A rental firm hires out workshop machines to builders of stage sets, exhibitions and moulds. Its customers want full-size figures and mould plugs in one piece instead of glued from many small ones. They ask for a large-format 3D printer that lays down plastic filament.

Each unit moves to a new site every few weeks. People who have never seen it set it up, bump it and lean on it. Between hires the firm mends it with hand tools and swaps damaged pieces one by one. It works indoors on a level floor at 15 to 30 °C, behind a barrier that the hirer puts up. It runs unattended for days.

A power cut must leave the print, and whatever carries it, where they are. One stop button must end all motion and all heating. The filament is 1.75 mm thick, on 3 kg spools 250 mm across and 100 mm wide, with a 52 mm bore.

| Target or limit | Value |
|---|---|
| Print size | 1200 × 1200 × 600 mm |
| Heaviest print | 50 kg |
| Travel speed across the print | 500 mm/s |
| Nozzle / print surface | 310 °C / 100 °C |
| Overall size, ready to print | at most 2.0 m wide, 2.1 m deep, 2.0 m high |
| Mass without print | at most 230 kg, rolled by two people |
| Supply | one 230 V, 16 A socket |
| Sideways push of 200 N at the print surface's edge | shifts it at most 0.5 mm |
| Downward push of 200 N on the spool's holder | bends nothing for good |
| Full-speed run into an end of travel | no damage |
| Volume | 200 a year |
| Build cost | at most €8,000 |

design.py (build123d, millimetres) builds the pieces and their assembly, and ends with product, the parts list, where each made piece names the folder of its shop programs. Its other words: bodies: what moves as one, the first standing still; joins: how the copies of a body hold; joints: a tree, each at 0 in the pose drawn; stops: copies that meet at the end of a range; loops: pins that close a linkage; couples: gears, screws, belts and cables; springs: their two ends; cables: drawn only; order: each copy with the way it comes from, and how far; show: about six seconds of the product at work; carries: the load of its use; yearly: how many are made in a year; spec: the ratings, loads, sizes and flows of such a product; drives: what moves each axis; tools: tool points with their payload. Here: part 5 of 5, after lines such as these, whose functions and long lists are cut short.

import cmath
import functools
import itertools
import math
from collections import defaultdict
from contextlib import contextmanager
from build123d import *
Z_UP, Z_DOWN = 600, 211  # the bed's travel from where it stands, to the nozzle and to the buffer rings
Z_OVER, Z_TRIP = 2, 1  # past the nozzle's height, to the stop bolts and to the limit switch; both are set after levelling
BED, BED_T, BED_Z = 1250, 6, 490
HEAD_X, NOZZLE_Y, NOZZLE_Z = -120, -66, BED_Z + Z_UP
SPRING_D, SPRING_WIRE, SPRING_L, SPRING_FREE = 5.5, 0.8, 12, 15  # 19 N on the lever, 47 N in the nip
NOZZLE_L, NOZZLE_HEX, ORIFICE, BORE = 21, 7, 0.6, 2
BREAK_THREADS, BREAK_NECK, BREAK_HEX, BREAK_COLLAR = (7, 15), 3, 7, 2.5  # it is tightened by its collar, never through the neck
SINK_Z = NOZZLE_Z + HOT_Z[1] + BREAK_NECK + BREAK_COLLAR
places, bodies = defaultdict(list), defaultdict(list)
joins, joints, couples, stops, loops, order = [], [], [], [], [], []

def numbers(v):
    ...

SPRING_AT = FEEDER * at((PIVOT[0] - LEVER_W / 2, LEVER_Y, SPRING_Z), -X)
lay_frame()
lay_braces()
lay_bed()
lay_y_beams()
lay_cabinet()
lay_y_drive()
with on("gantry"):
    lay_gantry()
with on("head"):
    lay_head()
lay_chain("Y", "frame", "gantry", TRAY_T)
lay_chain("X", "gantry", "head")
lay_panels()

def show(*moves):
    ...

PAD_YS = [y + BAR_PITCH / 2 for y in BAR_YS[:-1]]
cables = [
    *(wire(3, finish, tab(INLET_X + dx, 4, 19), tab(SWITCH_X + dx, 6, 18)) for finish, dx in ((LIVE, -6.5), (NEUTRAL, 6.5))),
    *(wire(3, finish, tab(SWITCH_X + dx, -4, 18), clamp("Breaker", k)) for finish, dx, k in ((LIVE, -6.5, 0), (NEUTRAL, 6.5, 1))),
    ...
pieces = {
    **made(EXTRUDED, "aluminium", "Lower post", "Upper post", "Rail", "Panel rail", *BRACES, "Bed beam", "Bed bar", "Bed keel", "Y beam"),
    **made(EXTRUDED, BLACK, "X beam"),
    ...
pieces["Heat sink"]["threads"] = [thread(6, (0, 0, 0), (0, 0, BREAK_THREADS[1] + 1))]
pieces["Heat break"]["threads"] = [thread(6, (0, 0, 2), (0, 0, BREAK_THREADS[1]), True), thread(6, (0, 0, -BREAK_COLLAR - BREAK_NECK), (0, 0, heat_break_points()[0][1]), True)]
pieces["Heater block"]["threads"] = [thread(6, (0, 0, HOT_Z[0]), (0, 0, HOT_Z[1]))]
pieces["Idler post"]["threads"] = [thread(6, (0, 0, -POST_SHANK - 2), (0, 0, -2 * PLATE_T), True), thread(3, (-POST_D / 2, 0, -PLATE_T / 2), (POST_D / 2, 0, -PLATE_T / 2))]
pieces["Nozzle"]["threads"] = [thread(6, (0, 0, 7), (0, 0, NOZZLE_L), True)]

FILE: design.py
product = {
    "name": "Large-format filament printer, 1200 x 1200 x 600",
    "yearly": 200,
    "pieces": pieces,
    "bodies": dict(bodies),
    "joins": joins,
    "joints": joints,
    "stops": stops,
    "couples": couples,  # the four screws keep in step by their controller, and the roller is turned by the filament
    "loops": loops,
    "springs": [{"copy": "Spring-1", "from": ["lever", numbers(SPRING_AT.position)], "to": ["head", numbers((SPRING_AT * Pos(0, 0, SPRING_L)).position)]}],
    # X: 1.2 N m on a radius of 9.55. Y: 2 N m, geared 2:1, on the same. Rated is what is left at 500 mm/s.
    # Z: four motors of 0.6 N m, geared 2:1, on a lead of 5; one is named for all four
    "drives": [
        {"joint": "x", "by": ["X motor-1", "X motor shaft-1"], "rated": 70, "peak": 120, "speed": 500},
        {"joint": "y", "by": ["Y motor-1", "Y motor shaft-1"], "rated": 200, "peak": 390, "speed": 500},
        {"joint": "z", "by": ["Z motor-1", "Z motor shaft-1"], "rated": 2700, "peak": 5000, "speed": 15, "brake": True},
        {"joint": "feed", "by": ["Feed motor-1", "Feed shaft-1"], "rated": 0.7, "peak": 0.95, "speed": 300},
    ],
    "tools": [{"on": "Nozzle-1", "at": [HEAD_X, NOZZLE_Y, NOZZLE_Z], "payload_kg": 0.1}, {"on": "Build sheet-1", "at": [0, 0, BED_Z], "payload_kg": 50}],
    "carries": [{"on": ["Build sheet-1"], "newtons": 500}],
    "cables": cables,
    "order": order,
    "show": show(
        ({"z": Z_UP - 0.4}, 1.5),
        ({"x": -300, "y": -530}, 0.9),
        ({"x": 540, "feed": 360}, 1),
        ({"y": 500, "feed": 720}, 1),
        ({"x": -300, "feed": 1080}, 1),
        ({"x": 0, "y": 0, "feed": 1300}, 0.7),
        ({"z": 0}, 1),
    ),
    "spec": {
        "grams": 180000,
        "volts": 230,
        "watts": 3200,
        "hot": {"Cartridge-1": 310, **{f"Heater-{k + 1}": 100 for k in range(len(PAD_YS))}},
        "flows": [{"of": "molten plastic", "bar": 150, "in": [HEAD_X, NOZZLE_Y, SINK_Z + BREAK_THREADS[1] - 1], "out": [HEAD_X, NOZZLE_Y, NOZZLE_Z + 0.5], "bore": ORIFICE}],
        "work": [{"drive": "z", "by": "motor", "out": "z", "travel": Z_UP + Z_OVER + Z_DOWN, "newtons": 500, "rated": 2700}],
    },
}
